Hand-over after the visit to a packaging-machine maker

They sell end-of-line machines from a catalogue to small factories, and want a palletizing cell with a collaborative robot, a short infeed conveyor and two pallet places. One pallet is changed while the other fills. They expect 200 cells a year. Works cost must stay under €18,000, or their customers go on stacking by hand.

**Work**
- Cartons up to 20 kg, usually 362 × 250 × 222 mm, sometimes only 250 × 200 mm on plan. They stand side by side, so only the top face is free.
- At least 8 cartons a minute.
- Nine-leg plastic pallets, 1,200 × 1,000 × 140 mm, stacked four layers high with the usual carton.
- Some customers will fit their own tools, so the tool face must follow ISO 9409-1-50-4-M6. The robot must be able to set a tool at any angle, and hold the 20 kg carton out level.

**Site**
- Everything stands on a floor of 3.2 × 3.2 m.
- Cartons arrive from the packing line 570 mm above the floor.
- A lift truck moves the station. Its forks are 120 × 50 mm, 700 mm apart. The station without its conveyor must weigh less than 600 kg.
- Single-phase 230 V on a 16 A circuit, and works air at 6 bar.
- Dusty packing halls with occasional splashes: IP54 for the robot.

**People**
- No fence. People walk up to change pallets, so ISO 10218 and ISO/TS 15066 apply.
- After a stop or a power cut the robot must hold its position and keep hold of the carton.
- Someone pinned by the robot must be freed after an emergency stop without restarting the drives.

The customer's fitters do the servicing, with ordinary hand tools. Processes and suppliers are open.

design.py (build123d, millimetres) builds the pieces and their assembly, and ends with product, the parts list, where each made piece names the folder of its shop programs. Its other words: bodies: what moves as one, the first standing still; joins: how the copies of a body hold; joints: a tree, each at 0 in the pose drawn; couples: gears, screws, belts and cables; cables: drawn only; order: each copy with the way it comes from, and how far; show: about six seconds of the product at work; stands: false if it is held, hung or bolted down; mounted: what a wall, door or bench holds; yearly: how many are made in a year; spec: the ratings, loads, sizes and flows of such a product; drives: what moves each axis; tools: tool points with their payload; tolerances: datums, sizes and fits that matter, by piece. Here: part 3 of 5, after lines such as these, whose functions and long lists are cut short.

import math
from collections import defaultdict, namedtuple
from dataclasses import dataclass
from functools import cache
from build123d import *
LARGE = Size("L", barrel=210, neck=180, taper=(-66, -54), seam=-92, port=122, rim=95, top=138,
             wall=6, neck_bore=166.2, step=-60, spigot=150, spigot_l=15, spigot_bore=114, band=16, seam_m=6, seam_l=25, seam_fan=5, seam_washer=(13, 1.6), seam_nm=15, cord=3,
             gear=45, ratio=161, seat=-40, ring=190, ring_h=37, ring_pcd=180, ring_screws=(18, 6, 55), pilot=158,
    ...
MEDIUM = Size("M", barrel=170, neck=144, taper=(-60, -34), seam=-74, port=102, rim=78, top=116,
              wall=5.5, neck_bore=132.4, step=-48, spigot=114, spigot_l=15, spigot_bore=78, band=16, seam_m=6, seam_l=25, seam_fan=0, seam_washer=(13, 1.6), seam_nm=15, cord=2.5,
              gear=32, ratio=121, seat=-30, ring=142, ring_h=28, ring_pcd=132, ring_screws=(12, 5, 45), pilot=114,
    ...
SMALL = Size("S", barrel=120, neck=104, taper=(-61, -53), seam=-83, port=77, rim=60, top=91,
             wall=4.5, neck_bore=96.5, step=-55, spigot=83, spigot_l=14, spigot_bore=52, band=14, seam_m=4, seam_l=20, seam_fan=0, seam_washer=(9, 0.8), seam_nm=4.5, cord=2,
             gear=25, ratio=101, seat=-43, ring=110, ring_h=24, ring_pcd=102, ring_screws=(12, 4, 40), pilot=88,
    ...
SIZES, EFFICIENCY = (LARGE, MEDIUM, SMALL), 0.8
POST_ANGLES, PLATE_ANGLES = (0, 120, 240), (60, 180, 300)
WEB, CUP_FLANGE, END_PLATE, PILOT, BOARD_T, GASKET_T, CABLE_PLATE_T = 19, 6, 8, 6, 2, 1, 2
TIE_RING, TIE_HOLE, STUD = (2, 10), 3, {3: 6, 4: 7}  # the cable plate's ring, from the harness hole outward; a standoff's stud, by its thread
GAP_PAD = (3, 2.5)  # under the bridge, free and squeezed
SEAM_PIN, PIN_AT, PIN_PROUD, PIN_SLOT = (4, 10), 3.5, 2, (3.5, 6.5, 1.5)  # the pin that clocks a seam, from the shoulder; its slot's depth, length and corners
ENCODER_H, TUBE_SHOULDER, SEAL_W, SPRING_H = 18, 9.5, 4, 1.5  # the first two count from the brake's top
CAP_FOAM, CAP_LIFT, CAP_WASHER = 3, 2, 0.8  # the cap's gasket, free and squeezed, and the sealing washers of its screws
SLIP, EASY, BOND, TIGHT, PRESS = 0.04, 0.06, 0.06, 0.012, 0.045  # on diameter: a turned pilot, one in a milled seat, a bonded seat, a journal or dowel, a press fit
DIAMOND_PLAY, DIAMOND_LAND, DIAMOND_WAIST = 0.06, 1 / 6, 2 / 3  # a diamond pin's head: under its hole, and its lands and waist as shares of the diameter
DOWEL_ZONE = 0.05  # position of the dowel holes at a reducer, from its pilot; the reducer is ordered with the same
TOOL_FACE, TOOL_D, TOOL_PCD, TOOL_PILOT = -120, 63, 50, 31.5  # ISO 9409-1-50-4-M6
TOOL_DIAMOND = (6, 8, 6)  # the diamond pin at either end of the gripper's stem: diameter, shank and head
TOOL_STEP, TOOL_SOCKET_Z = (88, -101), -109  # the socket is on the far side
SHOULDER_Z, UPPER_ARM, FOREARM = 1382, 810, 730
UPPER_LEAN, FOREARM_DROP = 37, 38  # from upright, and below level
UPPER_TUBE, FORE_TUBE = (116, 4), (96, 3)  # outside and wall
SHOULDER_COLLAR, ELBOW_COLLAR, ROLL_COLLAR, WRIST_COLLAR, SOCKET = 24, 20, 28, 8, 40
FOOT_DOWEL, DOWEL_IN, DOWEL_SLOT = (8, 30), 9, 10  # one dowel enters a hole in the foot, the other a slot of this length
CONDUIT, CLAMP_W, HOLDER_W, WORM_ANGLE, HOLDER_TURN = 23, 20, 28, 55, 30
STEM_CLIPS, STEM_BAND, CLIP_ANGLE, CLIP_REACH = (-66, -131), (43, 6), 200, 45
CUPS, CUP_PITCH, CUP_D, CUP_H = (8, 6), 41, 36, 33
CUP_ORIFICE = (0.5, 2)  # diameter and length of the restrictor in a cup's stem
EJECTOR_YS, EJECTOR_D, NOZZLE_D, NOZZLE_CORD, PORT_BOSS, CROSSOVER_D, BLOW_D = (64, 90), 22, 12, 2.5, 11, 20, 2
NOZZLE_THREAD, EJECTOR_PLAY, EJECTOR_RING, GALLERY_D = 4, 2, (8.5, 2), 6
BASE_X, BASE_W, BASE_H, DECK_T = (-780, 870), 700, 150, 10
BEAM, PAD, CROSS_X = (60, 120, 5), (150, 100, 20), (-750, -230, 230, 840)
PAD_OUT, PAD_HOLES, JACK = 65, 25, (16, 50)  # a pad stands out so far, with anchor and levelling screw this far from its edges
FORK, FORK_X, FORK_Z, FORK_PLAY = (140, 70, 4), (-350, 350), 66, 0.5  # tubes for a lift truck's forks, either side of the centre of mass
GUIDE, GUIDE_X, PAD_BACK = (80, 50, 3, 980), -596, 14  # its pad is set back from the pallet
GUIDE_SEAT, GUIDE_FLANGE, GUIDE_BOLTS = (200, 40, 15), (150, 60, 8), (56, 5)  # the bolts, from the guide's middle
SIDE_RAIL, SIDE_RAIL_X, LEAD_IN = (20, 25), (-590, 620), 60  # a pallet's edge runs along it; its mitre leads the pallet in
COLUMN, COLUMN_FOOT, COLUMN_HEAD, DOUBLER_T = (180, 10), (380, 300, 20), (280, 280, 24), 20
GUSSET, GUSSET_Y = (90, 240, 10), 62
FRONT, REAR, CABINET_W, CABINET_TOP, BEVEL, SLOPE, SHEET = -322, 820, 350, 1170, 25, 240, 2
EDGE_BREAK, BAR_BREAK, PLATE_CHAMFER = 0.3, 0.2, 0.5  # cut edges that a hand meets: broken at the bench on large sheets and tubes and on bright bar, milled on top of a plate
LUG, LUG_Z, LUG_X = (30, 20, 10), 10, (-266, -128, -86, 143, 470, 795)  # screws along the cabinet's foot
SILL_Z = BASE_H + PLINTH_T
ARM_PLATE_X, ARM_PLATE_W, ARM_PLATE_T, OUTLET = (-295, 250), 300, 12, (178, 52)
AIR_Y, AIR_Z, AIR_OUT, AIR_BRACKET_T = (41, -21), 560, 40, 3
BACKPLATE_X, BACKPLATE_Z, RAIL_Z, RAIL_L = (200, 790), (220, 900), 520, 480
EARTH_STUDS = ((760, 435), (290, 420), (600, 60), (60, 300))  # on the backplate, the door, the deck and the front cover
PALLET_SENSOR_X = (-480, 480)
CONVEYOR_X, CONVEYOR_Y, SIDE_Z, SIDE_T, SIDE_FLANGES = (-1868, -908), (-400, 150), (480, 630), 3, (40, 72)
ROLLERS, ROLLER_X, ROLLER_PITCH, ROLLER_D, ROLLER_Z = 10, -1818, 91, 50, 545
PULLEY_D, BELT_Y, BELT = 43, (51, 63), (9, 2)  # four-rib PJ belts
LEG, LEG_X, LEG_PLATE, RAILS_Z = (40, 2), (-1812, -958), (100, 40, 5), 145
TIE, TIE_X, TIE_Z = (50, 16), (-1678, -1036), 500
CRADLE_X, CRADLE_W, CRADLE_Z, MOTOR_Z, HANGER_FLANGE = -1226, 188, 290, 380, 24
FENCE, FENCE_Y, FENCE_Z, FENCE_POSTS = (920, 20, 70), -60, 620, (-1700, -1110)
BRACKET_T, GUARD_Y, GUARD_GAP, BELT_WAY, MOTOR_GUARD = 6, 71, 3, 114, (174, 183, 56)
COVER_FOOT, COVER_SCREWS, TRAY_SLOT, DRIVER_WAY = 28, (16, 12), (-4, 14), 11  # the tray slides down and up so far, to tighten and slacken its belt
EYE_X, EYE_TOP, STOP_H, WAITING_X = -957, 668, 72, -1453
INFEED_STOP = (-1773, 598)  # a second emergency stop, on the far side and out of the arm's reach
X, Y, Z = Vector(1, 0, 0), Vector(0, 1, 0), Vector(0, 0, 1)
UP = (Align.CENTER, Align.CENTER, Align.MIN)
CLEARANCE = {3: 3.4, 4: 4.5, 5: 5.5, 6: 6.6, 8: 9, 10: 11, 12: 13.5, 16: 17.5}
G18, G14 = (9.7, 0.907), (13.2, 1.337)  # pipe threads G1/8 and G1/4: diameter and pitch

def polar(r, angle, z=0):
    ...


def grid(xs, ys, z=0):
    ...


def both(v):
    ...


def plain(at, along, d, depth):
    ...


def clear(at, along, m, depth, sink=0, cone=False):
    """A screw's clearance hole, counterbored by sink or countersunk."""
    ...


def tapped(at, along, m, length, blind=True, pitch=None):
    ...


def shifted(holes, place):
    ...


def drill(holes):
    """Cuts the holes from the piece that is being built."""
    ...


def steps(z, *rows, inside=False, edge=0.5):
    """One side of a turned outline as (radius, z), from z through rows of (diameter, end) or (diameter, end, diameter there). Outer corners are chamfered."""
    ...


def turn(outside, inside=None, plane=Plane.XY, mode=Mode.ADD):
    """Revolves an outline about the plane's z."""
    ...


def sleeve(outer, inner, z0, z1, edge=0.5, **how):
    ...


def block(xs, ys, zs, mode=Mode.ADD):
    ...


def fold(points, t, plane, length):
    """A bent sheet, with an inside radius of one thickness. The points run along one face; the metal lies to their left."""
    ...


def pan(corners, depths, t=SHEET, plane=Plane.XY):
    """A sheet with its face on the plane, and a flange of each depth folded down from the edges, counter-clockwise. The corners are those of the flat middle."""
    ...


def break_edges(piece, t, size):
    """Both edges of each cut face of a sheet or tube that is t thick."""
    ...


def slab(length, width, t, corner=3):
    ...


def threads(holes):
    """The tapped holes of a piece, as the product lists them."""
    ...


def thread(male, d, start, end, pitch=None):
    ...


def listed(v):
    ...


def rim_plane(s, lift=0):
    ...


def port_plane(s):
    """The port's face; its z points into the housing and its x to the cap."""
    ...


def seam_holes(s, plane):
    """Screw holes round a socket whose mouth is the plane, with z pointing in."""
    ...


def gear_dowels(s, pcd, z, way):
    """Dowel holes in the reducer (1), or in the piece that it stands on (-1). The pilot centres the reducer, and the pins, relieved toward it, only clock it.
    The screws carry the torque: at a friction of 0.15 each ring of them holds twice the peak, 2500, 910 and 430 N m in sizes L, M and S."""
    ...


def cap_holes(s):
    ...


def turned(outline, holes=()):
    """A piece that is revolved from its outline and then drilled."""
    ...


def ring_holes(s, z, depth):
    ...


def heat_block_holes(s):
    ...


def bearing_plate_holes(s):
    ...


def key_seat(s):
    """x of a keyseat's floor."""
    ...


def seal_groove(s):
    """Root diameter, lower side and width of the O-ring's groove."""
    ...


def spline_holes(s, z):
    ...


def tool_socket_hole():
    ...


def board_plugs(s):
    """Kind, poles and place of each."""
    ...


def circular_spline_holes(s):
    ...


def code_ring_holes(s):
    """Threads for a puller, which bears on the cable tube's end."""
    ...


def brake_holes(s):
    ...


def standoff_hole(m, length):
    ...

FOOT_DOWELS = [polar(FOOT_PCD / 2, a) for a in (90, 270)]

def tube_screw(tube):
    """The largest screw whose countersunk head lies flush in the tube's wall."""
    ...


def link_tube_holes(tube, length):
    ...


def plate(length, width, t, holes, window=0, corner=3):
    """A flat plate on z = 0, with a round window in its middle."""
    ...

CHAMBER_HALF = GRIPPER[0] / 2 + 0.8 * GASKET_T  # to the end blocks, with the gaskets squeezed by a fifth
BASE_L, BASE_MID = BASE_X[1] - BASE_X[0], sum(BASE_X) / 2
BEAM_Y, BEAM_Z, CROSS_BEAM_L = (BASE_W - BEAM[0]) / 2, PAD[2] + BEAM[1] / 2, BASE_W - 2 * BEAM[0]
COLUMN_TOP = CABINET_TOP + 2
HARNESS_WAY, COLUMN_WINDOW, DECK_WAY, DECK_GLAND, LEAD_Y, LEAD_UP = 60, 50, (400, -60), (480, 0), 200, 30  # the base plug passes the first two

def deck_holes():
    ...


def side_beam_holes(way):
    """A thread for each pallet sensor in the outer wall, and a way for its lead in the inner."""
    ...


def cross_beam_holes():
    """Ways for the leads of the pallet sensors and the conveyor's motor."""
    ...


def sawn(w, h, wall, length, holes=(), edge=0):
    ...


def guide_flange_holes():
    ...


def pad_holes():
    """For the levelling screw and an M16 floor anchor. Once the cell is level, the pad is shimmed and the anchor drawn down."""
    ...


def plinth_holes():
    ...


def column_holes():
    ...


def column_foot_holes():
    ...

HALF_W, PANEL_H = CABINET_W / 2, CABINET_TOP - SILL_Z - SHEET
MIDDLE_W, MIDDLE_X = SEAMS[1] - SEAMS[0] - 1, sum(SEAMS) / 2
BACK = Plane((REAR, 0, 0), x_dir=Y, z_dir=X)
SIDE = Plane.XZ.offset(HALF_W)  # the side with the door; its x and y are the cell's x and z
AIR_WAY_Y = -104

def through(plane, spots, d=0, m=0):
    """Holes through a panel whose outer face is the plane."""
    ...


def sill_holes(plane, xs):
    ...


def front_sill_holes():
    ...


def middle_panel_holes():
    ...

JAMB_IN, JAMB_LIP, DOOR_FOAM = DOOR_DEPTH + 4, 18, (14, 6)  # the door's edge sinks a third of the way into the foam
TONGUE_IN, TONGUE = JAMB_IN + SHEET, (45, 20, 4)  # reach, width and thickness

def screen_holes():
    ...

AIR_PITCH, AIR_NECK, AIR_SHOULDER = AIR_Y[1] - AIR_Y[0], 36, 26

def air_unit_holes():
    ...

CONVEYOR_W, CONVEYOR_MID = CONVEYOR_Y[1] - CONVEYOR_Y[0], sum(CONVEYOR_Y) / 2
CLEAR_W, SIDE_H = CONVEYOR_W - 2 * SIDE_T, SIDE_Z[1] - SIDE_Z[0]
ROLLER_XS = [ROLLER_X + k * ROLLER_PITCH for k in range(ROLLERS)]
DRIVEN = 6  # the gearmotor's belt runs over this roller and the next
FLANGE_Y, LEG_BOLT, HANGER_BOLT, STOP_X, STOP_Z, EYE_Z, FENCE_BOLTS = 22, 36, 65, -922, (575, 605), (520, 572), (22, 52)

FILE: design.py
LEG_L, LONG_RAIL_L, CROSS_RAIL_L = SIDE_Z[0] - 2 * LEG_PLATE[2], LEG_X[1] - LEG_X[0] - LEG[0], CONVEYOR_W - 2 * LEG[0]
CONVEYOR_L, MOTOR_Y, GUARD_SCREWS_X, GUARD_SCREWS_IN = CONVEYOR_X[1] - CONVEYOR_X[0], CONVEYOR_Y[0] + 85, (-400, 0, 400), 18
BELT_GUARD_AT = Plane((sum(CONVEYOR_X) / 2, CONVEYOR_Y[0] + GUARD_Y, SIDE_Z[0]), x_dir=-X, z_dir=Y)
MOTOR_GUARD_AT = Plane((CRADLE_X, MOTOR_Y - 1, CRADLE_Z + SIDE_T), x_dir=-X, z_dir=Y)


def side_bolt_holes(way):
    """Axles and cross ties; x and z count from the side's lower left corner, and way is toward the rollers."""
    spots = [(x, ROLLER_Z) for x in ROLLER_XS] + [(x + dx, TIE_Z) for x in TIE_X for dx in both(15)]
    return [clear((x - CONVEYOR_X[0], 0, z - SIDE_Z[0]), way * Y, 8, SIDE_T) for x, z in spots]


def side_nut_holes(way):
    """For legs, hanger, end stop, and eye post or fence; each has a weld nut inside the channel."""
    def hole(x, y, z, along):
        return clear((x - CONVEYOR_X[0], way * y, z - SIDE_Z[0]), along, 6, SIDE_T)

    under = [x + dx for x in LEG_X for dx in both(LEG_BOLT)] + [CRADLE_X + dx for dx in both(HANGER_BOLT)]
    own = [hole(EYE_X, 0, z, Y) for z in EYE_Z] if way > 0 else [hole(x, y, SIDE_Z[1], -Z) for x in FENCE_POSTS for y in FENCE_BOLTS]
    return [hole(x, FLANGE_Y, SIDE_Z[0], Z) for x in under] + [hole(STOP_X, 0, z, way * Y) for z in STOP_Z] + own


def side_guard_holes():
    return [clear((CONVEYOR_L / 2 + x, GUARD_Y - GUARD_SCREWS_IN, SIDE_H), -Z, 5, SIDE_T) for x in GUARD_SCREWS_X]


def side_holes(way):
    button = plain((INFEED_STOP[0] - CONVEYOR_X[0], 0, INFEED_STOP[1] - SIDE_Z[0]), -Y, 22.3, SIDE_T)
    return side_bolt_holes(way) + side_nut_holes(way) + (side_guard_holes() if way > 0 else [button])


@cache
def make_conveyor_side(way, edge=EDGE_BREAK):
    """A channel; the belts run under its wide upper flange."""
    points = [(way * SIDE_FLANGES[1], SIDE_H), (0, SIDE_H), (0, 0), (way * SIDE_FLANGES[0], 0)]
    with BuildPart() as side:
        fold(points[::way], SIDE_T, Plane.YZ, CONVEYOR_L)
        break_edges(side, SIDE_T, edge)
        drill(side_holes(way))
    return side.part


def belt_guard_holes():
    return [clear((x, SIDE_H - SIDE_T, -GUARD_SCREWS_IN), -Y, 5, SHEET) for x in GUARD_SCREWS_X]


@cache
def make_belt_guard(edge=EDGE_BREAK):
    """It shuts the near channel round the belts, and slides back along the rollers when they are changed."""
    half, high, middle = CONVEYOR_L / 2 - 3 * SHEET, SIDE_H - SIDE_T, BELT_GUARD_AT.origin.X
    with BuildPart() as guard:
        pan([(-half, 2 * SHEET), (half, 2 * SHEET), (half, high - 2 * SHEET), (-half, high - 2 * SHEET)], [GUARD_Y - SIDE_FLANGES[0] - 2, GUARD_Y - 5, 30, GUARD_Y - 5])
        with Locations(*[(middle - x, TIE_Z - SIDE_Z[0]) for x in TIE_X]):
            Box(TIE[0] + 4, TIE[1] + 2, 3 * SHEET, mode=Mode.SUBTRACT)
        block([middle - CRADLE_X + x for x in both(BELT_WAY / 2)], (0, SHEET), (-GUARD_Y, BELT_Y[0] + BELT[0] / 2 + GUARD_GAP - GUARD_Y), Mode.SUBTRACT)
        break_edges(guard, SHEET, edge)
        drill(through(Plane.XY, [(middle - x, ROLLER_Z - SIDE_Z[0]) for x in ROLLER_XS], ROLLER_D + 2 * GUARD_GAP) + belt_guard_holes())
    return guard.part


def motor_guard_holes():
    """Each has a weld nut inside, and is screwed from under the tray."""
    return [clear((x, 0, -GUARD_SCREWS_IN), Y, 5, SHEET) for x in both(40)]


@cache
def make_motor_guard():
    """The back of the box round the gearmotor's belt; the near hanger is its front. It stays on when the belt is changed."""
    w, h, _ = MOTOR_GUARD
    with BuildPart() as guard:
        pan([(x / 2, 2 * SHEET) for x in (-w, -BELT_WAY, BELT_WAY, w)] + [(w / 2, h), (-w / 2, h)], [0, 30, 0, 0, 0, 0])
        drill(through(Plane.XY, [(0, MOTOR_Z - MOTOR_GUARD_AT.origin.Z)], PULLEY_D + 9) + motor_guard_holes())
    return guard.part


BELT_COVERS = [Pos(MOTOR_GUARD_AT.origin + Vector(way * MOTOR_GUARD[0] / 2, -SHEET - 0.5 - MOTOR_GUARD[2] / 2)) * Rot(0, 0, 90 + 90 * way) for way in (-1, 1)]


def belt_cover_holes():
    return [clear((COVER_SCREWS[0], y, 0), Z, 5, SHEET) for y in both(COVER_SCREWS[1])]


@cache
def make_belt_cover():
    """A side of that box. With two screws out from under the tray it draws off, and a hand reaches pulley and belt."""
    _, h, deep = MOTOR_GUARD
    with BuildPart() as cover:
        fold([(0, h), (0, 0), (COVER_FOOT, 0)], SHEET, Plane.XZ.offset(-deep / 2), deep)
        drill(belt_cover_holes())
    return cover.part


def tie_holes():
    return [tapped((x, 0, z), way, 8, 16) for x in both(15) for z, way in ((0, Z), (CLEAR_W, -Z))]


@cache
def make_cross_tie():
    with BuildPart() as tie:
        Box(*TIE, CLEAR_W, align=UP)
        drill(tie_holes())
    return tie.part


@cache
def make_stand_tube(length):
    return sawn(LEG[0], *LEG, length)


def leg_plate_holes():
    return [clear((x, FLANGE_Y - LEG[0] / 2, 0), Z, 6, LEG_PLATE[2]) for x in both(LEG_BOLT)]


@cache
def make_leg_plate():
    return plate(*LEG_PLATE, leg_plate_holes())


def hanger_holes():
    drop = CRADLE_Z + 24 - SIDE_Z[0]
    return [clear((x, FLANGE_Y, -SIDE_T), Z, 6, SIDE_T) for x in both(HANGER_BOLT)] + [clear((x, 0, drop), Y, 8, SIDE_T) for x in both(72)]


@cache
def make_hanger():
    """Its top and both side edges are folded in; the tray is bolted in upright slots."""
    half, top, low = CRADLE_W / 2 - 2 * SIDE_T, -2 * SIDE_T, CRADLE_Z - SIDE_Z[0]
    with BuildPart() as hanger:
        pan([(-half, low), (half, low), (half, top), (-half, top)], [0, HANGER_FLANGE, SIDE_FLANGES[0], HANGER_FLANGE], SIDE_T, Plane.XZ)
        drill(hanger_holes()[:2])
        with BuildSketch(Plane.XZ), Locations(*[(h.at.X, h.at.Z + sum(TRAY_SLOT) / 2) for h in hanger_holes()[2:]]):
            SlotCenterToCenter(TRAY_SLOT[1] - TRAY_SLOT[0], CLEARANCE[8], rotation=90)
        extrude(amount=-SIDE_T, mode=Mode.SUBTRACT)
    return hanger.part


def gearmotor_holes():
    foot = CRADLE_Z + SIDE_T + 10 - MOTOR_Z
    return [clear(p, -Z, 6, 10) for p in grid(both(76), (15, 85), foot)]


def tray_nut_holes():
    """For the gearmotor's screws; each has a weld nut underneath."""
    return [clear((h.at.X, MOTOR_Y + h.at.Y - CONVEYOR_MID, SIDE_T), -Z, 6, SIDE_T) for h in gearmotor_holes()]


def tray_guard_holes():
    return [clear((h.at.X, MOTOR_GUARD_AT.origin.Y + h.at.Z - CONVEYOR_MID, 0), Z, 5, SIDE_T) for h in motor_guard_holes()]


def tray_cover_holes():
    return [clear((h.at.X - CRADLE_X, h.at.Y - CONVEYOR_MID, 0), Z, 5, SIDE_T) for place in BELT_COVERS for h in shifted(belt_cover_holes(), place)]


def tray_holes():
    """The hangers' screws and their driver go up through the plain ones."""
    return ([clear((x, way * CLEAR_W / 2, 24), -way * Y, 8, SIDE_T) for x in both(72) for way in (-1, 1)] + tray_nut_holes() + tray_guard_holes() + tray_cover_holes()
            + [plain(p, Z, DRIVER_WAY, SIDE_T) for p in grid(both(HANGER_BOLT), both(CONVEYOR_W / 2 - FLANGE_Y))])


@cache
def make_motor_tray(edge=EDGE_BREAK):
    half, width = CLEAR_W / 2, CRADLE_W - 4 * SIDE_T - 2
    with BuildPart() as tray:
        fold([(-half, 40), (-half, 0), (half, 0), (half, 40)], SIDE_T, Plane.YZ.offset(-width / 2), width)
        break_edges(tray, SIDE_T, edge)
        drill(tray_holes())
    return tray.part


ALONG_Y = Plane((0, 0, 0), x_dir=X, z_dir=Y)


@cache
def make_gearmotor():
    """Foot-mounted; the gear case's face is at y = 0."""
    foot = CRADLE_Z + SIDE_T - MOTOR_Z
    with BuildPart() as motor:
        block(both(62), (0, 100), (foot + 4, 66))
        fillet(motor.edges().filter_by(Axis.Y), 14)
        block(both(86), (0, 100), (foot, foot + 10))
        turn(steps(100, (120, 290), (134, 345), (134, 360, 104), edge=2), plane=ALONG_Y)
        with Locations(ALONG_Y.offset(190)), PolarLocations(62, 16):
            Box(10, 3, 170)
        block((-92, -50), (130, 200), both(32))
        sleeve(18.1, 0, 0, 30, edge=0, plane=ALONG_Y, mode=Mode.SUBTRACT)
        drill(gearmotor_holes())
    return motor.part


@cache
def make_gearmotor_shaft():
    """The output shaft with its keyed belt pulley."""
    y = CONVEYOR_Y[0] + BELT_Y[DRIVEN % 2] - MOTOR_Y
    with BuildPart() as shaft:
        turn(steps(y - 8, (PULLEY_D + 6, y - 5), (PULLEY_D, y + 5), (PULLEY_D + 6, y + 8), (18, 29.9)), plane=ALONG_Y)
    return shaft.part


def axle_holes():
    return [tapped((0, 0, 0), Z, 8, 16), tapped((0, 0, CLEAR_W), -Z, 8, 16)]


@cache
def make_roller_axle():
    start = BELT_Y[0] - 8.2 - SIDE_T
    return turned((steps(0, (16, start), (14, CLEAR_W - 5), (16, CLEAR_W)),), axle_holes())


@cache
def make_roller():
    """A steel tube with a head for two ribbed belts."""
    a, b = (y - SIDE_T for y in BELT_Y)
    end = CLEAR_W - 5.2
    return turned((steps(a - 8, (PULLEY_D + 5, a - 5), (PULLEY_D, b + 5), (ROLLER_D, end)), steps(a - 8, (14.1, b + 20), (ROLLER_D - 3, end - 15), (14.1, end), inside=True, edge=0)))


@cache
def make_belt(*wheels):
    with BuildPart() as belt:
        with BuildSketch() as loop:
            if len(wheels) == 2:
                with Locations((wheels[1][0] / 2, 0)):
                    SlotCenterToCenter(wheels[1][0], PULLEY_D + 2 * BELT[1])
                    SlotCenterToCenter(wheels[1][0], PULLEY_D, mode=Mode.SUBTRACT)
            else:
                core = Wire.make_polygon(wheels)
                add(Face(core.offset_2d(PULLEY_D / 2 + BELT[1])))
                add(Face(core.offset_2d(PULLEY_D / 2)), mode=Mode.SUBTRACT)
        extrude(loop.sketch, BELT[0] / 2, both=True)
    return belt.part


def stop_holes():
    return [clear((STOP_X - CONVEYOR_X[1], way * (CONVEYOR_W / 2 + SIDE_T), z - SIDE_Z[1]), -way * Y, 6, SIDE_T) for way in (-1, 1) for z in STOP_Z]


@cache
def make_end_stop(edge=EDGE_BREAK):
    """Its lower edge is turned in under the cartons, which stiffens it."""
    half = CONVEYOR_W / 2 + SIDE_T
    with BuildPart() as stop:
        fold([(-28, -half), (8, -half), (8, half), (-28, half)], SIDE_T, Plane.XY.offset(2 * SIDE_T - STOP_H), STOP_H - 2 * SIDE_T)
        fold([(-28, -STOP_H), (8, -STOP_H), (8, 3 * SIDE_T - STOP_H)], SIDE_T, Plane.XZ.offset(3 * SIDE_T - half), 2 * half - 5 * SIDE_T - GUARD_Y)
        if edge:
            chamfer(stop.edges().group_by(Axis.Z)[-1], edge)
        drill(stop_holes())
    return stop.part


def fence_holes():
    middle = sum(FENCE_POSTS) / 2
    return [tapped((x - middle + dx, FENCE[1] / 2, -14), -Y, 5, 12) for x in FENCE_POSTS for dx in both(11)]


@cache
def make_fence():
    with BuildPart() as fence:
        Box(*FENCE)
        drill(fence_holes())
    return fence.part


FENCE_REACH = CONVEYOR_Y[1] - FENCE_Y - FENCE[1]


def fence_arm_holes():
    return ([clear((0, -y, BRACKET_T), -Z, 6, BRACKET_T) for y in FENCE_BOLTS]
            + [clear((x, BRACKET_T - FENCE_REACH, FENCE_Z - 14 - SIDE_Z[1]), -Y, 5, BRACKET_T) for x in both(11)])


@cache
def make_fence_arm():
    with BuildPart() as arm:
        fold([(-8, BRACKET_T), (-FENCE_REACH, BRACKET_T), (-FENCE_REACH, -38)], BRACKET_T, Plane.YZ.offset(-32), 64)
        drill(fence_arm_holes())
    return arm.part


def eye_holes():
    return [clear((x, 0, 11), -Z, 3, 11) for x in both(12)]


def eye_post_holes():
    return [clear((0, -BRACKET_T, z - EYE_TOP), Y, 6, BRACKET_T) for z in EYE_Z] + [tapped((x, 18, 0), -Z, 3, BRACKET_T, blind=False) for x in both(12)]


@cache
def make_eye_post():
    with BuildPart() as post:
        fold([(28, 0), (-BRACKET_T, 0), (-BRACKET_T, EYE_Z[0] - 20 - EYE_TOP)], BRACKET_T, Plane.YZ.offset(-17.5), 35)
        drill(eye_post_holes())
    return post.part


@cache
def make_photo_eye():
    with BuildPart() as eye:
        slab(34, 22, 11, 2)
        turn(steps(10, (8, 13)), plane=Plane((0, 0, 5.5), z_dir=Y))
        drill(eye_holes())
    return eye.part

# ---------------------------------------------------------------- the list of pieces

PIECES, PLACES, BODIES, JOINS, MOUNTED = {}, defaultdict(list), defaultdict(list), [], []
JOINTS, DRIVES, COUPLES = [], [], []
AL, STEEL, PANEL, STAINLESS = "aluminium 6061-T6", "mild steel S235", "steel DC01", "stainless steel 304"
CAST_TEMPER = "T6"  # of the housings: 190 MPa yield and 75 HB, tried on each port before it is milled
SILVER, BLACK, WHITE, SLATE, DARK = "#b9bec6 paint", "#1c1d21 paint", "#f1f1f3 paint", "#55595e paint", "#202123 paint"


def made(material, finish, *names):
    for name in names:
        PIECES[name] = {"folder": name.lower().replace(" ", "_"), "material": material, "finish": finish}


def bought(name, title, material, finish, grams, **more):
    PIECES[name] = {"bought": title, "material": material, "finish": finish, "grams": grams, **more}


def diamond_pin(name, d, shank, head):
    bought(name, f"diamond locating pin, hardened and ground, shank {d} p6 x {shank}, head {d - DIAMOND_PLAY:g} x {head}", "steel", "steel", round(0.0047 * d**2 * (shank + head), 1))


def barrel(d, pitch, length):
    return [thread(True, d, (0, 0, 0), (0, 0, -length), pitch)]


for s in SIZES:
    n, (number, bore, outer, width), (gear, motor, brake) = s.name, s.bearing, s.grams
    made("aluminium A356", SILVER, f"Housing {n}")
    made("ABS", "#17181b plastic", f"Cap {n}")
    made("foam", "black rubber", f"Cap gasket {n}")
    made(AL, "aluminium", f"Motor housing {n}", f"Bearing plate {n}", f"Output flange {n}", f"Cable tube {n}", f"Heat block {n}")
    made("alloy steel 42CrMo4", "steel", f"Rotor shaft {n}")
    made("FR4", "green plastic", f"Drive board {n}")
    made("phenolic laminate", "#7a4a24 plastic", f"Cable plate {n}")
    reducer = f"strain wave reducer SHG-{s.gear}-{s.ratio - 1}-2SH, hollow hat type with crossed roller bearing, with dowel holes"
    bought(f"Flexspline {n}", reducer, "steel", "steel", round(0.46 * gear))
    bought(f"Circular spline {n}", reducer, "steel", "steel", round(0.4 * gear), threads=threads(circular_spline_holes(s)))
    bought(f"Wave generator {n}", reducer, "steel", "steel", round(0.14 * gear))
    bought(f"Stator {n}", f"frameless servo motor {s.stator} mm, 48 V {s.watts} W, {s.motor_nm} N m at {s.amps} A, with thermistor", "steel", "copper", round(0.72 * motor))
    bought(f"Rotor {n}", PIECES[f"Stator {n}"]["bought"], "steel", "blackened steel", round(0.28 * motor))
    for ring, share in (("inner", 0.27), ("outer", 0.6)):
        bought(f"Bearing {ring} ring {n}", f"ball bearing {number}-2RS, {bore} x {outer} x {width}", "steel", "steel", round(share * bore))
        bought(f"Tube bearing {ring} ring {n}", "ball bearing {}-2RS, {} x {} x {}".format(*s.tube_bearing), "steel", "steel", round(0.3 * share * s.tube_bearing[1], 1))
    bought(f"Circlip {n}", f"circlip DIN 471 {s.nose} x {s.circlip[2]}", "spring steel", "blackened steel", round(0.003 * s.nose**2, 1), flexible=True)
    bought(f"Gap pad {n}", f"insulating thermal gap pad {s.sink[0]} x {s.sink[1]} x {GAP_PAD[0]}, 5 W/mK, self-adhesive", "silicone", "#7fa6c9 rubber", round(0.009 * s.sink[0] * s.sink[1]))
    bought(f"Shaft seal {n}", f"shaft seal {bore} x {bore + 8} x {SEAL_W}", "rubber NBR", "black rubber", 4)
    bought(f"Wave spring {n}", f"wave spring washer for a {outer} mm bearing, free height 3", "spring steel", "blackened steel", 3)
    bought(f"Brake {n}", f"power-off brake 48 V, {s.brake_nm} N m", "steel", "blackened steel", round(0.85 * brake))
    bought(f"Brake disc {n}", PIECES[f"Brake {n}"]["bought"], "steel", "steel", round(0.15 * brake))
    bought(f"Encoder reader {n}", f"dual hollow-shaft encoder {s.nose + 15} mm with bearing seat, multi-turn without battery, 5 V, BiSS", "aluminium", "aluminium", 2 * s.nose)
    bought(f"Rotor code ring {n}", f"magnetic code ring {s.nose - 2} mm, 17 bit", "steel", "blackened steel", s.nose // 2)
    bought(f"Output code ring {n}", f"absolute magnetic code ring {s.tube_bearing[1]} mm, 20 bit, with two M3 threads for a puller", "steel", "blackened steel", s.nose // 2, threads=threads(code_ring_holes(s)))
    for name, (_, length) in zip(("Gear key", "Brake key"), s.keys):
        bought(f"{name} {n}", f"parallel key DIN 6885 A {s.key} x {s.key} x {length}", "steel", "steel", round(0.0075 * s.key**2 * length, 1))
    for name, length in zip(("Board standoff", "Plate standoff", "Cap standoff"), s.posts):
        bought(f"{name} {n}", f"hex standoff M{s.post_m} x {length}, male-female", "brass", "brass", round(0.02 * s.post_m**2 * length, 1),
               threads=barrel(s.post_m, None, STUD[s.post_m]) + threads([standoff_hole(s.post_m, length)]))
    for name, poles in (("Power", 2), ("Motor", 3)):
        rating = f"{poles} poles, pitch {s.pins}, {s.plug_amps} A"
        bought(f"{name} socket {n}", f"keyed, shrouded board header, {rating}", "PA6-GF30", "black plastic", round(0.04 * poles * s.plug_amps))
        bought(f"{name} plug {n}", f"keyed angle plug with latch and crimp contacts, {rating}", "PA6-GF30", "#d9b80e plastic", round(0.06 * poles * s.plug_amps))
    PIECES[f"Neck seal {n}"] = {"bought": f"ORING {seal_groove(s)[0]}x{s.cord}"}
    diamond_pin(f"Drive dowel {n}", *s.diamond)
    bought(f"Seam screw M{s.seam_m}", "socket cap screw M{} x {}, class 12.9, with captive hardened washer {} x {}".format(s.seam_m, s.seam_l, *s.seam_washer), "alloy steel 42CrMo4", "blackened steel",
           round(0.0095 * s.seam_m**2 * s.seam_l, 1), threads=barrel(s.seam_m, None, s.seam_l - s.seam_washer[1]))
    bought(f"Nose seal {n}", "shaft seal {} x {} x {}, FKM".format(*s.nose_seal, SEAL_W), "rubber FKM", "#5a3a2a rubber", 4)
    bought(f"Cap washer M{s.post_m}", f"captive sealing washer M{s.post_m}", "PA6", "black plastic", 0.1)
    bought(f"Seam band {n}", f"flat sealing ring {0.97 * s.rebate:.0f} x {s.band}", "silicone", "#aeb3bb rubber", s.neck // 20)
bought("Collar band", f"flat sealing ring {0.97 * MEDIUM.rebate:.0f} x {MEDIUM.band}, black", "silicone", "black rubber", 7)
made(AL, "aluminium", "Tool flange", "Stem head", "Stem foot", "Stem tube", "Adapter plate", "Arm plate", "Cross tie")
made(AL, SILVER, "Arm foot")
made(AL, BLACK, "Shoulder collar", "Elbow collar", "Roll collar", "Wrist collar", "Front block", "Rear block")
made(AL, "#26282d paint", "Upper tube", "Forearm tube")
made("aluminium 6063-T6", "#eceef0 paint", "Gripper body")
made("rubber EPDM", "black rubber", "End gasket")
made(STEEL, SLATE, "Deck", "Doubler", "Side rail")
made(STEEL, DARK, "Near beam", "Far beam", "Cross beam", "Floor pad", "Fork tube", "Guide seat")
made(STEEL, "#e6c419 paint", "Pallet guide", "Guide flange")
made(STEEL, WHITE, "Column", "Column foot", "Column head", "Gusset", "Plinth", "Lug")
made(PANEL, WHITE, "Front cover", "Middle panel", "Door frame", "Far panel", "Roof", "Door", "Jamb", "Backplate")
made(PANEL, DARK, "Valve cover", "Valve front", "Valve back", "Air bracket", "Motor guard", "Belt cover")
made(STAINLESS, "stainless steel", "Near side", "Far side", "Leg", "Long rail", "Cross rail", "Leg plate", "Hanger", "Motor tray", "End stop", "Belt guard")
made(STEEL, "zinc steel", "Fence arm", "Eye post")
made("HDPE", "#10b48c plastic", "Fence")
for name, d in (("Upper", UPPER_TUBE[0]), ("Forearm", FORE_TUBE[0]), ("Stem", STEM_BAND[0])):
    title = f"conduit holder NW 19 with stainless band clamp {d} mm" + (" and retaining rib" if name == "Stem" else "")
    bought(f"{name} band", title, "stainless steel", "stainless steel", d // 2 if d > 50 else 6, flexible=True)
    bought(f"{name} holder", title, "PA6", "black plastic", 20)
bought("Stem liner", f"rubber strip {HOLDER_W} x 3.5, to line a band clamp", "rubber EPDM", "black rubber", 13)
bought("Cup", f"bellows suction cup {CUP_D} mm, G1/8 with flow restrictor {CUP_ORIFICE[0]}", "silicone", "#0a6fe0 rubber", 11, threads=barrel(*G18, -5))
bought("Ejector", "multi-stage vacuum ejector cartridge, 6 bar, 30 l/min at -0.41 bar", "acetal (POM)", "grey plastic", 110,
       threads=[thread(True, NOZZLE_D, (0, 0, -CHAMBER_HALF), (0, 0, -CHAMBER_HALF - NOZZLE_THREAD), 1)])
bought("Air fitting", "push-in fitting G1/8 for 8 mm tube", "brass", "nickel", 14, threads=barrel(*G18, 6))
bought("Air plug", "hexagon socket plug G1/8, with sealant", "brass", "nickel", 3, threads=barrel(*G18, 6.5))
bought("Vacuum switch", "vacuum switch G1/8, 12 to 24 V", "PBT-GF30", "grey plastic", 18, threads=barrel(*G18, 8))
bought("Tool socket", "panel socket M8, 3 poles, with pigtail and plug", "brass", "nickel", 6, threads=barrel(8, 1, 10))
bought("Valve block", "two 2/2 solenoid valves on a manifold, suction normally open, release normally shut, 24 V 3 W", "aluminium", "aluminium", 520)
bought("Test port", "self-closing panel air coupling M16, with plate", "brass", "nickel", 60, threads=barrel(16, 1.5, 14))
bought("Conduit elbow", "conduit elbow fitting M24 x 1.5", "PA6", "grey plastic", 30, threads=barrel(24, 1.5, ARM_PLATE_T - 1))
bought("Bulkhead", "bulkhead push-in fitting M16 for 8 mm tube", "brass", "nickel", 45, threads=barrel(16, 1.5, 22))
bought("Sensor socket", "panel socket M12, 4 poles, 24 V", "brass", "blackened steel", 14, threads=barrel(12, 1, 14))
bought("Mains gland", "cable gland M20 with strain relief", "brass", "nickel", 50, threads=barrel(20, 1.5, 12))
bought("Lamp", "green signal lamp with buzzer, 24 V 2 W", "PC", "#0b6b3a plastic", 45, threads=barrel(22, 1.5, 36))
bought("Button", "lit push button 22 mm, 24 V", "PC", "#1c9a48 plastic", 35, threads=barrel(22, 1.5, 40))
bought("Stop button", "emergency stop button 22 mm, two channels", "PC", "#d01c18 plastic", 60, threads=barrel(22, 1.5, 40))
bought("Release switch", "key switch 22 mm, spring return, 48 V 3 A", "PC", "black plastic", 55, threads=barrel(22, 1.5, 40))
bought("Main switch", "rotary main switch, two poles, 230 V 25 A", "PC", "#d9b80e plastic", 140, threads=barrel(22, 1.5, 45))
bought("Pallet sensor", "diffuse photoelectric sensor M18, range 100 mm, 24 V", "PBT-GF30", "black plastic", 55, threads=barrel(18, 1, 40))
LOCK_NUTS = {12: (1, 17, 4), 16: (1.5, 21, 4), 20: (1.5, 26, 4), 22: (1.5, 28, 5), AIR_NECK: (1.5, 44, 6)}  # pitch, flats, height
for m, (pitch, flats, height) in LOCK_NUTS.items():
    bought(f"Lock nut M{m}", f"lock nut M{m} x {pitch}", "brass", "nickel" if m < AIR_NECK else "blackened steel", m // 2, threads=[thread(False, m, (0, 0, 0), (0, 0, height), pitch)])
bought("Touch screen", "touch panel 7 inch, 24 V 8 W", "ABS", "black plastic", 700, threads=threads(screen_holes()))
bought("Filter fan", "filter fan 120 mm, 24 V 6 W", "ABS", "#d6d8da plastic", 480)
bought("Arm supply", "power supply 230 V to 48 V, 3000 W, with fuse", "aluminium", "aluminium", 4000)
bought("Controller", "robot controller with two safety processors, fieldbus and 16 + 16 I/O, 24 V 60 W", "aluminium", "#3a3d42 paint", 3500)
bought("Brake resistor", "shunt regulator 54 V with braking resistor 0.9 ohm, 3200 W for 2 s, 300 W lasting", "aluminium", "aluminium", 1400)
bought("Precharge resistor", "wirewound resistor in an aluminium case, 22 ohm 60 W", "aluminium", "aluminium", 170)
bought("Base socket", "keyed, finger-safe panel socket, 2 poles 85 A and 4 poles 5 A", "PA6-GF30", "black plastic", 50)
bought("Base plug", "keyed plug with latch and cable clamp, 2 poles 85 A and 4 poles 5 A", "PA6-GF30", "#d9b80e plastic", 60)
bought("Rail", f"top-hat rail 35 x 7.5 x {RAIL_L}", "steel", "zinc steel", 160)
for name, title, grams in (("Breaker", "circuit breaker, two poles, 230 V 20 A", 240), ("Branch breaker", "circuit breaker, one pole and neutral, 230 V 6 A", 120),
                           ("Mains terminals", "terminal block for mains and motor, with earth terminals, 230 V 32 A", 90), ("Logic supply", "power supply 230 V to 24 V, 240 W", 700),
                           ("Logic fuse", "fuse terminal, 48 V 3 A", 20), ("Safety relay", "two-channel safety relay, 24 V, three safety contacts 230 V 6 A", 200),
                           ("Contactor", "contactor 48 V 80 A with auxiliary contact 48 V 3 A and mirror contact, coil 24 V", 480),
                           ("Precharge relay", "timer relay 24 V, one instant contact and one delayed by 0.5 s, 48 V 3 A", 130),
                           ("Conveyor relay", "motor relay 230 V 6 A, coil 24 V", 120), ("Terminal block", "terminal block with earth terminals, 80 A", 380)):
    bought(name, title, "PA6", "#c9ccd0 plastic", grams)
bought("Earth stud", "earth stud M6 for welding, with ring lug, lock washer and nut", "steel", "zinc steel", 9)
bought("Door seal", f"self-adhesive foam strip {DOOR_FOAM[0]} x {DOOR_FOAM[1]}", "foam", "black rubber", 25)
for name in ("Frame leaf", "Door leaf"):
    bought(name, "friction butt hinge 50 x 48", "stainless steel", "stainless steel", 40)
bought("Lock body", "quarter-turn lock with detents", "zinc", "chrome", 30, threads=barrel(20, 1.5, TONGUE_IN - 1))
bought("Lock plug", PIECES["Lock body"]["bought"], "zinc", "chrome", 18, threads=[thread(False, 5, (0, 0, -TONGUE_IN - 3.8), (0, 0, 6.2 - TONGUE_IN))])
bought("Lock tongue", f"tongue {TONGUE[0]} mm for a quarter-turn lock", "steel", "zinc steel", 24)
bought("Air unit", "filter-regulator with locking knob, and lubricator G1/4, 10 bar", "aluminium", "#8d8b88 paint", 720,
       threads=threads(air_unit_holes()) + [thread(True, AIR_NECK, (0, 0, AIR_SHOULDER), (0, 0, AIR_SHOULDER + 10), 1.5)])
bought("Air knob", PIECES["Air unit"]["bought"], "acetal (POM)", "black plastic", 25)
bought("Inlet elbow", "push-in elbow G1/4 with shut-off valve", "PBT-GF30", "#1668c8 plastic", 40, threads=barrel(*G14, 9))
bought("Outlet elbow", "push-in elbow G1/4", "PBT-GF30", "black plastic", 35, threads=barrel(*G14, 9))
bought("Gearmotor", "geared motor 230 V 200 W, 15:1, with belt pulley", "aluminium", "#1b1e24 paint", 8500)
bought("Gearmotor shaft", PIECES["Gearmotor"]["bought"], "steel", "steel", 300)
bought("Roller", f"conveyor roller {ROLLER_D} x {CLEAR_W} with ribbed-belt head and bearings", "stainless steel", "stainless steel", 950)
bought("Roller axle", PIECES["Roller"]["bought"], "steel", "zinc steel", 650, threads=threads(axle_holes()))
bought("Roller belt", "elastic ribbed belt 4 PJ 314", "rubber", "black rubber", 8)
bought("Motor belt", "elastic ribbed belt 4 PJ 556", "rubber", "black rubber", 14)
bought("Photo eye", "diffuse photoelectric sensor, 24 V", "PBT-GF30", "black plastic", 20)
bought("Pallet", "nine-leg plastic pallet 1200 x 1000 x 140", "HDPE", "#1474dc plastic", 6500, prop=True)
bought("Carton", "carton", "card", "#d2a77f paint", 350, prop=True)
diamond_pin("Diamond pin", *TOOL_DIAMOND)
PIECES.update({"Foot dowel": {"bought": "ISO2338 {}x{}".format(*FOOT_DOWEL)}, "Tool dowel": {"bought": "ISO2338 6x12"}, "Seam pin": {"bought": "ISO2338 {}x{}".format(*SEAM_PIN)},
               "Washer M5": {"bought": "ISO7089 M5"}, "Washer M8": {"bought": "ISO7089 M8"}, "Levelling screw": {"bought": "ISO4017 M{}x{}".format(*JACK), "finish": "blackened steel"},
               "Ejector seal": {"bought": f"ORING {NOZZLE_D}x{NOZZLE_CORD}"}, "Ejector ring": {"bought": "ORING {}x{}".format(*EJECTOR_RING)}})
NUTS = {4: (7, 3.2), 5: (8, 4.7), 8: (13, 6.8), 16: (24, 14.8)}
PIECES.update({f"Nut M{m}": {"bought": f"ISO4032 M{m}"} for m in NUTS})
WELD_NUTS = {5: (9, 4.2), 6: (10, 5)}  # flats, height
for name, metal, m in (("Weld nut", "steel", 5), ("Stainless weld nut", "stainless steel", 5), ("Stainless weld nut", "stainless steel", 6)):
    bought(f"{name} M{m}", f"square weld nut DIN 928 M{m}, {metal}", metal, metal, m - 3, threads=[thread(False, m, (0, 0, 0), (0, 0, WELD_NUTS[m][1]))])
SCREWS = {"ISO4762": "Cap screw", "ISO7380": "Button screw", "ISO10642": "Countersunk screw", "ISO4017": "Bolt"}
BRIGHT = ("Cap screw M4x20", "Cap screw M6x12", "Cap screw M6x16", "Cap screw M6x20", "Button screw M4x6", "Button screw M4x10", "Button screw M5x12", "Button screw M5x16", "Button screw M6x12", "Button screw M6x16")


def reducer_seat(s, pcd, n, z, pilot, pilot_z):
    """A piece that a reducer stands on, held by n screws: its dowel holes are placed from the seat and the pilot."""
    return {"datums": [listed(polar(pcd / 2, 360 / n, z)), [0, pilot / 2, pilot_z]],
            "features": [{"at": listed(h.at + h.along * h.depth / 2), "d": h.d, "size": "H7", "position": DOWEL_ZONE} for h in gear_dowels(s, pcd, z, -1)]}


TOLERANCES = {f"Housing {s.name}": reducer_seat(s, s.ring_pcd, s.ring_screws[0], s.seat, s.ring, s.seat + PILOT / 2) for s in SIZES}
for name, s in [(f"Output flange {s.name}", s) for s in SIZES] + [("Tool flange", SMALL)]:
    TOLERANCES[name] = reducer_seat(s, s.spline_pcd, s.spline_screws[0], s.face, s.wave + 0.4 - SLIP, s.face + 1)

# ---------------------------------------------------------------- places, joins and order of assembly

BODIES["cell"] = []


def put(name, place=Location(), body="cell"):
    """Sets a copy of a piece in its place and on its body, and gives the copy's name."""
    PLACES[name].append(place.location if isinstance(place, Plane) else place)
    BODIES[body].append(f"{name}-{len(PLACES[name])}")
    return BODIES[body][-1]


def way_of(place, direction):
    return (place * Pos(direction)).position - place.position


def step(copies, way=None, travel=0, then=None):
    """A step of the order; `then` is a second move, for what comes round a corner."""
    copies = [copies] if isinstance(copies, str) else list(copies)
    if then:
        return {"put": copies, "path": [listed(Vector(way) * travel), listed(then)]}
    return {"put": copies, "from": listed(way), "travel": travel} if travel else {"put": copies}


def group(name, inner, way, travel, then=None):
    return [{"group": name, "steps": inner}, step(f"@{name}", way, travel, then)]


def join(kind, first, *others):
    JOINS.extend([first, other, kind] for other in others)
    return first


def screws(place, holes, m, length, body="cell", standard="ISO4762", singly=False, then=None, clear_by=2):
    """A screw in each hole, and the steps that put them in: one for each direction, or one for each screw. All go in with medium thread locker."""
    name = f"{SCREWS[standard]} M{m}x{length}"
    PIECES.setdefault(name, {"bought": f"{standard} M{m}x{length}", "finish": "stainless steel" if name in BRIGHT else "zinc steel" if standard == "ISO4017" else "blackened steel"})
    ways = defaultdict(list)
    for h in shifted(holes, place):
        seat = h.at + h.along * (h.sink or (0.27 if h.cone else 0))
        ways[tuple(listed(-h.along))].append(put(name, Plane(seat, z_dir=-h.along), body))
    return [step(each, way, length + clear_by, then) for way, copies in ways.items() for each in (copies if singly else [copies])]


def nuts(place, holes, m, grip, body="cell", travel=12, then=None):
    return [step(put(f"Nut M{m}", Plane(h.at + h.along * grip, z_dir=h.along), body), h.along, travel, then) for h in shifted(holes, place)]


def weld_nuts(place, holes, m, host):
    """A weld nut behind each hole of a sheet, and one step for each direction."""
    ways, name = defaultdict(list), "Stainless weld nut" if PIECES[host.rpartition("-")[0]]["material"] == STAINLESS else "Weld nut"
    for h in shifted(holes, place):
        nut = put(f"{name} M{m}", Plane(h.at + h.along * h.depth, z_dir=h.along))
        join("weld", host, nut)
        ways[tuple(listed(h.along))].append(nut)
    return [step(copies, way, 8) for way, copies in ways.items()]


def panel_parts(name, m, plane, spots, body="cell", behind=50, t=SHEET):
    """Parts that go through a panel from outside, and their lock nuts."""
    places = [plane.location * Pos(p) for p in spots]
    parts = [put(name, p, body) for p in places]
    return parts, [step(parts, plane.z_dir, behind), step([put(f"Lock nut M{m}", p * Pos(0, 0, -t) * Rot(180, 0, 0), body) for p in places], -plane.z_dir, behind)]


BUSHES = {}


def bushes(place, holes, host, bore, body="cell", lip=2):
    """A rubber bush in each of the like holes that a cable passes."""
    d, length = holes[0].d, holes[0].depth
    name = f"Cable bush {d:g}x{length:g}"
    BUSHES[name] = (d, length, bore, lip)
    bought(name, f"rubber cable bush {d:g} x {length:g}", "rubber EPDM", "black rubber", round(0.001 * (d * d - bore * bore) * (length + lip), 1))
    return [step(join("press", put(name, Plane(h.at, z_dir=-h.along), body), host), -h.along, length + 2) for h in shifted(holes, place)]


def hinge(name, on, moves, at, axis, **more):
    JOINTS.append({"name": name, "type": "hinge", "on": on, "moves": moves, "at": listed(at), "axis": listed(axis), **more})


UPPER_WAY, FORE_WAY = Z.rotate(Axis.Y, -UPPER_LEAN), (-X).rotate(Axis.Y, -FOREARM_DROP)
HUB = Vector(0, 0, SHOULDER_Z)
SHOULDER = HUB - Y * (LARGE.port - LARGE.seam)
ELBOW = SHOULDER + UPPER_WAY * UPPER_ARM
ROLL = ELBOW + Y * (MEDIUM.port - MEDIUM.seam)
WRIST = ROLL + FORE_WAY * FOREARM
HAND = WRIST - Y * (SMALL.port - SMALL.seam)
TOOL = Pos(HAND + Z * TOOL_FACE)

# Each axis: its size and frame, the x of its output flange, the bodies of housing and output, and its range from this pose.
# There are no hard stops: within these ranges the controller keeps the links off the cabinet, and the gripper off the forearm.
Drive = namedtuple("Drive", "name size frame clock housing output range speed")
AXES = [Drive("base", LARGE, Plane(HUB, x_dir=-Y, z_dir=Z), X, "turret", "cell", (-180, 180), 120),
        Drive("shoulder", LARGE, Plane(SHOULDER, x_dir=UPPER_WAY, z_dir=-Y), Z, "upper arm", "turret", (-180 - UPPER_LEAN, 180 - UPPER_LEAN), 120),
        Drive("elbow", MEDIUM, Plane(ELBOW, x_dir=-UPPER_WAY, z_dir=-Y), -FORE_WAY, "upper arm", "elbow", (-160 - 90 - FOREARM_DROP + UPPER_LEAN, 160 - 90 - FOREARM_DROP + UPPER_LEAN), 120),
        Drive("forearm roll", MEDIUM, Plane(ROLL, x_dir=-Y, z_dir=-FORE_WAY), -Y, "elbow", "forearm", (-180, 180), 180),
        Drive("wrist pitch", SMALL, Plane(WRIST, x_dir=-FORE_WAY, z_dir=Y), Z, "forearm", "wrist", (-180, 180), 180),
        Drive("tool roll", SMALL, Plane(HAND, x_dir=Y, z_dir=Z), X, "wrist", "tool", (-360, 360), 180)]


def seam_pin(s, spigot, shoulder, body):
    pin = put("Seam pin", shoulder * Plane((s.spigot / 2 + PIN_PROUD, 0, -PIN_AT), z_dir=-X).location, body)
    return step(join("press", pin, spigot), way_of(shoulder, X), SEAM_PIN[1] + 12)


def build_joint(a, rides, last):
    """Places all that is in one joint; gives the steps that build it, and those that close it once the harness is in. A joint that rides turns with the link that it drives."""
    s, n, at, up = a.size, a.size.name, a.frame.location, a.frame.z_dir
    out = Plane(a.frame.origin, x_dir=a.clock, z_dir=up).location
    rotor, far, width = f"{a.name} rotor", s.top - s.seam, s.bearing[3]
    fixed = lambda name, place=Location(): put(f"{name} {n}", at * place, a.housing)
    spun = lambda name, place=Location(): put(f"{name} {n}", at * place, rotor)
    driven = lambda name, place=Location(): put(f"{name} {n}", out * place, a.output)

    housing, cup, stator, shaft, magnet = fixed("Housing"), fixed("Motor housing"), fixed("Stator"), spun("Rotor shaft"), spun("Rotor")
    hat, spline, cam = fixed("Flexspline"), driven("Circular spline"), spun("Wave generator")
    bearings = [[spun("Bearing inner ring", Pos(0, 0, z)), fixed("Bearing outer ring", Pos(0, 0, z))] for z in (s.floor - width, s.rear_z)]
    steady = [where(f"Tube bearing {ring} ring", Pos(0, 0, s.brake_top + TUBE_SHOULDER)) for where, ring in ((driven, "inner"), (fixed, "outer"))]
    keys = [spun(name, Plane((key_seat(s), 0, z), x_dir=Z, z_dir=X).location) for name, (z, _) in zip(("Gear key", "Brake key"), s.keys)]
    clips = [spun("Circlip", Pos(0, 0, z)) for z in (s.wave_z - s.circlip[2], s.brake_top)]
    seal, end_plate, disc, rotor_ring, reader = fixed("Shaft seal"), fixed("Bearing plate"), spun("Brake disc"), spun("Rotor code ring"), fixed("Encoder reader")
    sink_at = Pos(0, s.sink_y, s.deck)
    sink, pad = fixed("Heat block", sink_at), fixed("Gap pad", sink_at * Pos(0, 0, s.sink_h))
    flange = put("Tool flange", out, a.output) if last else driven("Output flange")
    tube, output_ring, o_ring = driven("Cable tube"), driven("Output code ring"), driven("Neck seal", Pos(0, 0, seal_groove(s)[1] + seal_groove(s)[2] / 2))
    lip, pins = driven("Nose seal"), [driven("Drive dowel", Pos(h.at - Z * s.dowel[1] / 2)) for h in gear_dowels(s, s.spline_pcd, s.face, 1)]
    ring_pins = [fixed("Drive dowel", Pos(h.at - Z * s.dowel[1] / 2)) for h in gear_dowels(s, s.ring_pcd, s.seat, 1)]
    join("glue", cup, stator)
    join("press", cup, seal)
    join("glue", shaft, magnet, rotor_ring)
    join("press", shaft, bearings[0][0], bearings[1][0])
    join("snap", shaft, *clips)
    join("press", tube, flange, steady[0])
    join("glue", tube, output_ring)
    join("glue", sink, pad)
    join("press", flange, lip, *pins)
    join("press", housing, *ring_pins)  # all four with their lands square to the radius

    # Motor, brake and encoder are built on the bench, as one cartridge; a mandrel through the shaft's bore guides the magnets into the stator.
    motor = [step(cup), step(seal, up, 80), step(fixed("Wave spring"), up, 80), step(stator, up, 70)]
    motor += group(f"{a.name} shaft", [step(shaft), step(magnet, up, 90), step(bearings[0], -up, 70), step(keys[0], a.frame.x_dir, 12)], up, 130)
    motor += [step(end_plate, up, 60)] + screws(at, bearing_plate_holes(s)[:3], s.post_m, 16, a.housing)
    motor += [step(bearings[1], up, 50), step(keys[1], a.frame.x_dir, 12), step([fixed("Brake"), disc], up, 50), {"put": clips[1:], "in_place": "opened"}]
    motor += [step(rotor_ring, up, 20), step(reader, up, 30), step(steady, up, 20)] + screws(at, brake_holes(s), s.post_m, 5 * math.ceil((s.brake_h + 7) / 5), a.housing)
    motor += [step(sink, up, 50)] + screws(at * sink_at, heat_block_holes(s), s.post_m, 2 * END_PLATE, a.housing) + [step(pad, up, 10)]
    # The wave generator goes onto its key through the open neck, and comes off the same way.
    inner = [step(housing), step(ring_pins, up, far), step([hat, spline], up, far)] + group(f"{a.name} motor", motor, up, far)
    inner += screws(at, ring_holes(s, s.floor, CUP_FLANGE), *s.ring_screws[1:], a.housing) + [step(cam, -up, 70), {"put": clips[:1], "in_place": "opened"}]
    output = [step(flange), step(tube, up, 30), step(pins, up, 20), step(lip, up, far), {"put": [o_ring], "in_place": "opened"}]
    if last:
        output.append(step(put("Tool socket", out * Plane(tool_socket_hole().at, z_dir=Y).location, a.output), way_of(out, Y), 15))
    else:
        output.append(seam_pin(s, flange, out * Pos(0, 0, s.seam), a.output))
    inner += group(f"{a.name} output", output, -up, far)
    inner += screws(out, spline_holes(s, TOOL_STEP[1] if last else s.seam - s.spigot_l), *s.spline_screws[1:], a.output) + [step(output_ring, up, 40)]
    standoffs = lambda name, z: step([fixed(f"{name} standoff", Pos(polar(s.post_pcd / 2, p, z))) for p in POST_ANGLES], up, 70)
    board, sockets = fixed("Drive board", Pos(0, 0, s.board_z)), [fixed(f"{name} socket", place) for name, _, place in board_plugs(s)]
    plugs = [join("snap", fixed(f"{name} plug", place), socket) for (name, _, place), socket in zip(board_plugs(s), sockets[:2] if last else sockets)]
    inner += [standoffs("Board", s.deck), *group(f"{a.name} board", [step(join("solder", board, *sockets)), step(sockets, up, 20)], up, 40), standoffs("Plate", s.board_top),
              step(fixed("Cable plate", Pos(0, 0, s.plate_z)), up, 30), standoffs("Cap", s.plate_z + CABLE_PLATE_T), step(plugs[0], up, 30)]
    cap = fixed("Cap")
    closing = [step(plugs[1:], up, 30), *group(f"{a.name} cap", [step(cap), step(join("glue", fixed("Cap gasket", rim_plane(s).location), cap), -up, 60)], up, 70)]
    closing.append(step([put(f"Cap washer M{s.post_m}", at * Pos(h.at - Z * h.sink), a.housing) for h in cap_holes(s)], up, 20))
    closing += screws(at, [h._replace(sink=h.sink - CAP_WASHER) for h in cap_holes(s)], s.post_m, 10, a.housing)

    parent, child = (a.output, a.housing) if rides else (a.housing, a.output)
    hinge(a.name, parent, child, a.frame.origin, up, range=list(a.range))
    hinge(rotor, a.housing, rotor, a.frame.origin, up)
    COUPLES.append({"follows": rotor, "drive": a.name, "ratio": (-1 if rides else 1) * s.ratio, "between": [cam, hat if rides else spline], "unit": True})
    DRIVES.append({"joint": a.name, "by": [stator, magnet], "rated": s.rated, "peak": s.peak, "speed": a.speed, "brake": True})
    return inner, closing


def close_seam(s, mouth, body, band=None):
    """The spigot centres a seam, its shoulder, set in flange sealant, stops it, and one pin in an axial slot clocks it. A ring of class 12.9 screws holds it, under a flat ring.
    Tightened to seam_nm, an M6 has 14.5 kN and an M4 6.3 kN, two thirds of their yield; the washers press at 150 and 135 MPa on T6 seats that yield at 190.
    Settling by 8 um takes an eighth at most. With that and scatter 11 and 4.7 kN stay, and at a friction of 0.15 each screw holds 1.65 and 0.7 kN.
    With the brake's torque in tilt and in torsion at once, a screw's share is 1.15, 0.85 and 0.5 kN in sizes L, M and S."""
    ring = put(band or f"Seam band {s.name}", mouth, body)
    fitted = [step(put(f"Seam screw M{s.seam_m}", Plane(h.at, z_dir=-h.along), body), -h.along, s.seam_l + 40) for h in shifted(seam_holes(s, Plane.XY), mouth)]
    return fitted + [{"put": [ring], "in_place": "opened"}]


def port_of(a):
    return a.frame.location * port_plane(a.size).location


def build_link(name, tube, length, start, collars, stations, origin, outward, body):
    """A tube with a collar bonded and screwed into each end, and two conduit holders. A collar with a spigot comes with the size of its joint."""
    piece, way = put(f"{name} tube", start, body), way_of(start, Z)
    ends = [put(collar, place, body) for collar, place, _ in collars]
    join("glue", piece, *ends)
    inner = [step(piece)]
    for d in stations:
        place = Plane(origin + way * d, x_dir=outward, z_dir=way)
        band = join("clamp", put(f"{name} band", place, body), piece)
        inner.append(step([band, put(f"{name} holder", place, body)], way * (1 if d > length / 2 else -1), 150))
    inner += [step(ends[0], -way, SOCKET + 5), step(ends[1], way, SOCKET + 5)] + [seam_pin(s, end, place, body) for end, (_, place, s) in zip(ends, collars) if s]
    return inner + screws(start, link_tube_holes(tube, length), tube_screw(tube), 10, body, "ISO10642")


def build_base():
    deck, under = put("Deck", Pos(BASE_MID, 0, BASE_H - DECK_T)), BASE_H - DECK_T
    beams = [put(name, Plane((BASE_X[0], y, BEAM_Z), x_dir=Y, z_dir=X)) for name, y in (("Near beam", -BEAM_Y), ("Far beam", BEAM_Y))]
    ties = [put("Cross beam", Plane((x, BEAM_Y - BEAM[0] / 2, BEAM_Z), x_dir=X, z_dir=-Y)) for x in CROSS_X]
    doubler = put("Doubler", Pos(0, 0, under - DOUBLER_T))
    forks = [put("Fork tube", Plane((x, BASE_W / 2, FORK_Z), x_dir=X, z_dir=-Y)) for x in FORK_X]
    order = [step(join("weld", deck, doubler)), step(doubler, -Z, 30), step(ties, -Z, 30), step(beams, -Z, 130), step(forks, Y, BASE_W + 10)]
    bolted, inset = [], PAD[0] / 2 - PAD_OUT

    def pad(place, host):
        MOUNTED.append(join("weld", put("Floor pad", place), host))
        jack = place * Pos(pad_holes()[0].at)
        screw, nut = put("Levelling screw", jack * Pos(0, 0, JACK[1] - PAD[2])), put(f"Nut M{JACK[0]}", jack)
        bolted.extend(group(f"jack {len(MOUNTED)}", [step(screw), step(nut, -Z, JACK[1])], Z, 30))
        return step(MOUNTED[-1], -Z, 30)

    for way, beam in zip((-1, 1), beams):
        out = way * Y
        side = Plane((GUIDE_X, way * BASE_W / 2, PAD[2] + GUIDE[1] / 2), x_dir=Z.cross(out), z_dir=out)
        rail = put("Side rail", Plane((SIDE_RAIL_X[0], way * (BASE_W + SIDE_RAIL[0]) / 2, BASE_H - SIDE_RAIL[1] / 2), x_dir=out, z_dir=X))
        seat = put("Guide seat", side.location * Pos(0, GUIDE_BOLTS[1]))
        join("weld", beam, deck, seat, rail, *ties, *forks)
        join("weld", deck, rail)
        order += [pad(Pos(x, way * (BASE_W - PAD[1]) / 2) * Rot(0, 0, turn_by), beam) for x, turn_by in ((BASE_X[0] + inset, 180), (BASE_X[1] - inset, 0))] + [step([rail, seat], out, 30)]
        # The guides travel loose, and are bolted on where the cell is set up.
        face, start = side.offset(GUIDE_SEAT[2]), side.offset(GUIDE_SEAT[2] + GUIDE_FLANGE[2])
        guide, flange = put("Pallet guide", start), put("Guide flange", face)
        end = Pos(GUIDE_X - PAD_BACK, start.origin.Y + way * (GUIDE[3] - inset)) * Rot(0, 0, 90 * way)
        welded = group(f"guide {len(PLACES['Pallet guide'])}", [step(join("weld", guide, flange)), step(flange, -out, 30), pad(end, guide)], out, 30)
        bolted[:0] = welded + screws(face.location, guide_flange_holes(), 12, 20, standard="ISO4017")
    lugs = [put("Lug", Plane(h.at + h.along * SHEET + Z * (LUG[1] / 2 - LUG_Z), x_dir=Z.cross(h.along), z_dir=h.along)) for h in SILL_HOLES]
    order += bolted + group("plinth", [step(join("weld", put("Plinth", Pos(0, 0, BASE_H)), *lugs)), step(lugs, Z, 30)], Z, 30) + screws(Pos(0, 0, BASE_H), plinth_holes(), 6, 12)
    for way in (-1, 1):
        order.append(step([put("Pallet sensor", Plane((x, way * BASE_W / 2, BEAM_Z + LEAD_UP), z_dir=way * Y)) for x in PALLET_SENSOR_X], way * Y, 50))
    for way, beam in zip((-1, 1), beams):
        order += bushes(PLACES[beam[:-2]][0], side_beam_holes(way)[1::2], beam, 7)
    for place, tie in list(zip(PLACES["Cross beam"], ties))[:3]:
        order += bushes(place, cross_beam_holes(), tie, 18)
    order += bushes(PLACES["Deck"][0], deck_holes()[-1:], deck, 26)
    order.append(step([put("Mains gland", Pos(*DECK_GLAND, BASE_H)), join("weld", put("Earth stud", Pos(*EARTH_STUDS[2], BASE_H)), deck)], Z, 20))

    foot, column = put("Column foot", Pos(0, 0, BASE_H)), put("Column", Pos(0, 0, BASE_H + COLUMN_FOOT[2]))
    head = put("Column head", Pos(0, 0, COLUMN_TOP - COLUMN_HEAD[2]))
    inner = [step(foot), step(join("weld", column, foot, head), Z, 30), step(head, Z, 30)]
    for way in (-1, 1):
        places = [Plane((way * COLUMN[0] / 2, y + way * GUSSET[2] / 2, BASE_H + COLUMN_FOOT[2]), x_dir=way * X, z_dir=-way * Y) for y in both(GUSSET_Y)]
        inner.append(step([join("weld", put("Gusset", p), column, foot) for p in places], way * X, 100))
    inner += bushes(PLACES["Column"][0], column_holes(), column, COLUMN_WINDOW - 4)
    order += group("column", inner, Z, 50) + screws(Pos(0, 0, BASE_H), column_foot_holes(), 16, 50)
    return order + [step([join("press", put("Foot dowel", Pos(p + Z * (COLUMN_TOP - DOWEL_IN))), head) for p in FOOT_DOWELS], Z, 15)]


MIDDLE_PANELS = [Pos(MIDDLE_X, -HALF_W, SILL_Z), Pos(MIDDLE_X, HALF_W, SILL_Z) * Rot(0, 0, 180)]
SILL_HOLES = (front_sill_holes() + [h for p in MIDDLE_PANELS for h in shifted(middle_panel_holes(), p)] + sill_holes(SIDE, LUG_X[3:])
              + sill_holes(Plane((0, HALF_W, 0), x_dir=-X, z_dir=Y), [-x for x in LUG_X[3:]]) + sill_holes(BACK, [0]))
AIR = Pos(FRONT - AIR_OUT, AIR_Y[0], AIR_Z)
INLET_REACH, OUTLET_REACH, INLET_LEAN = 52, AIR_Y[1] - 25 - AIR_WAY_Y, (-X).rotate(Axis.Y, -30)
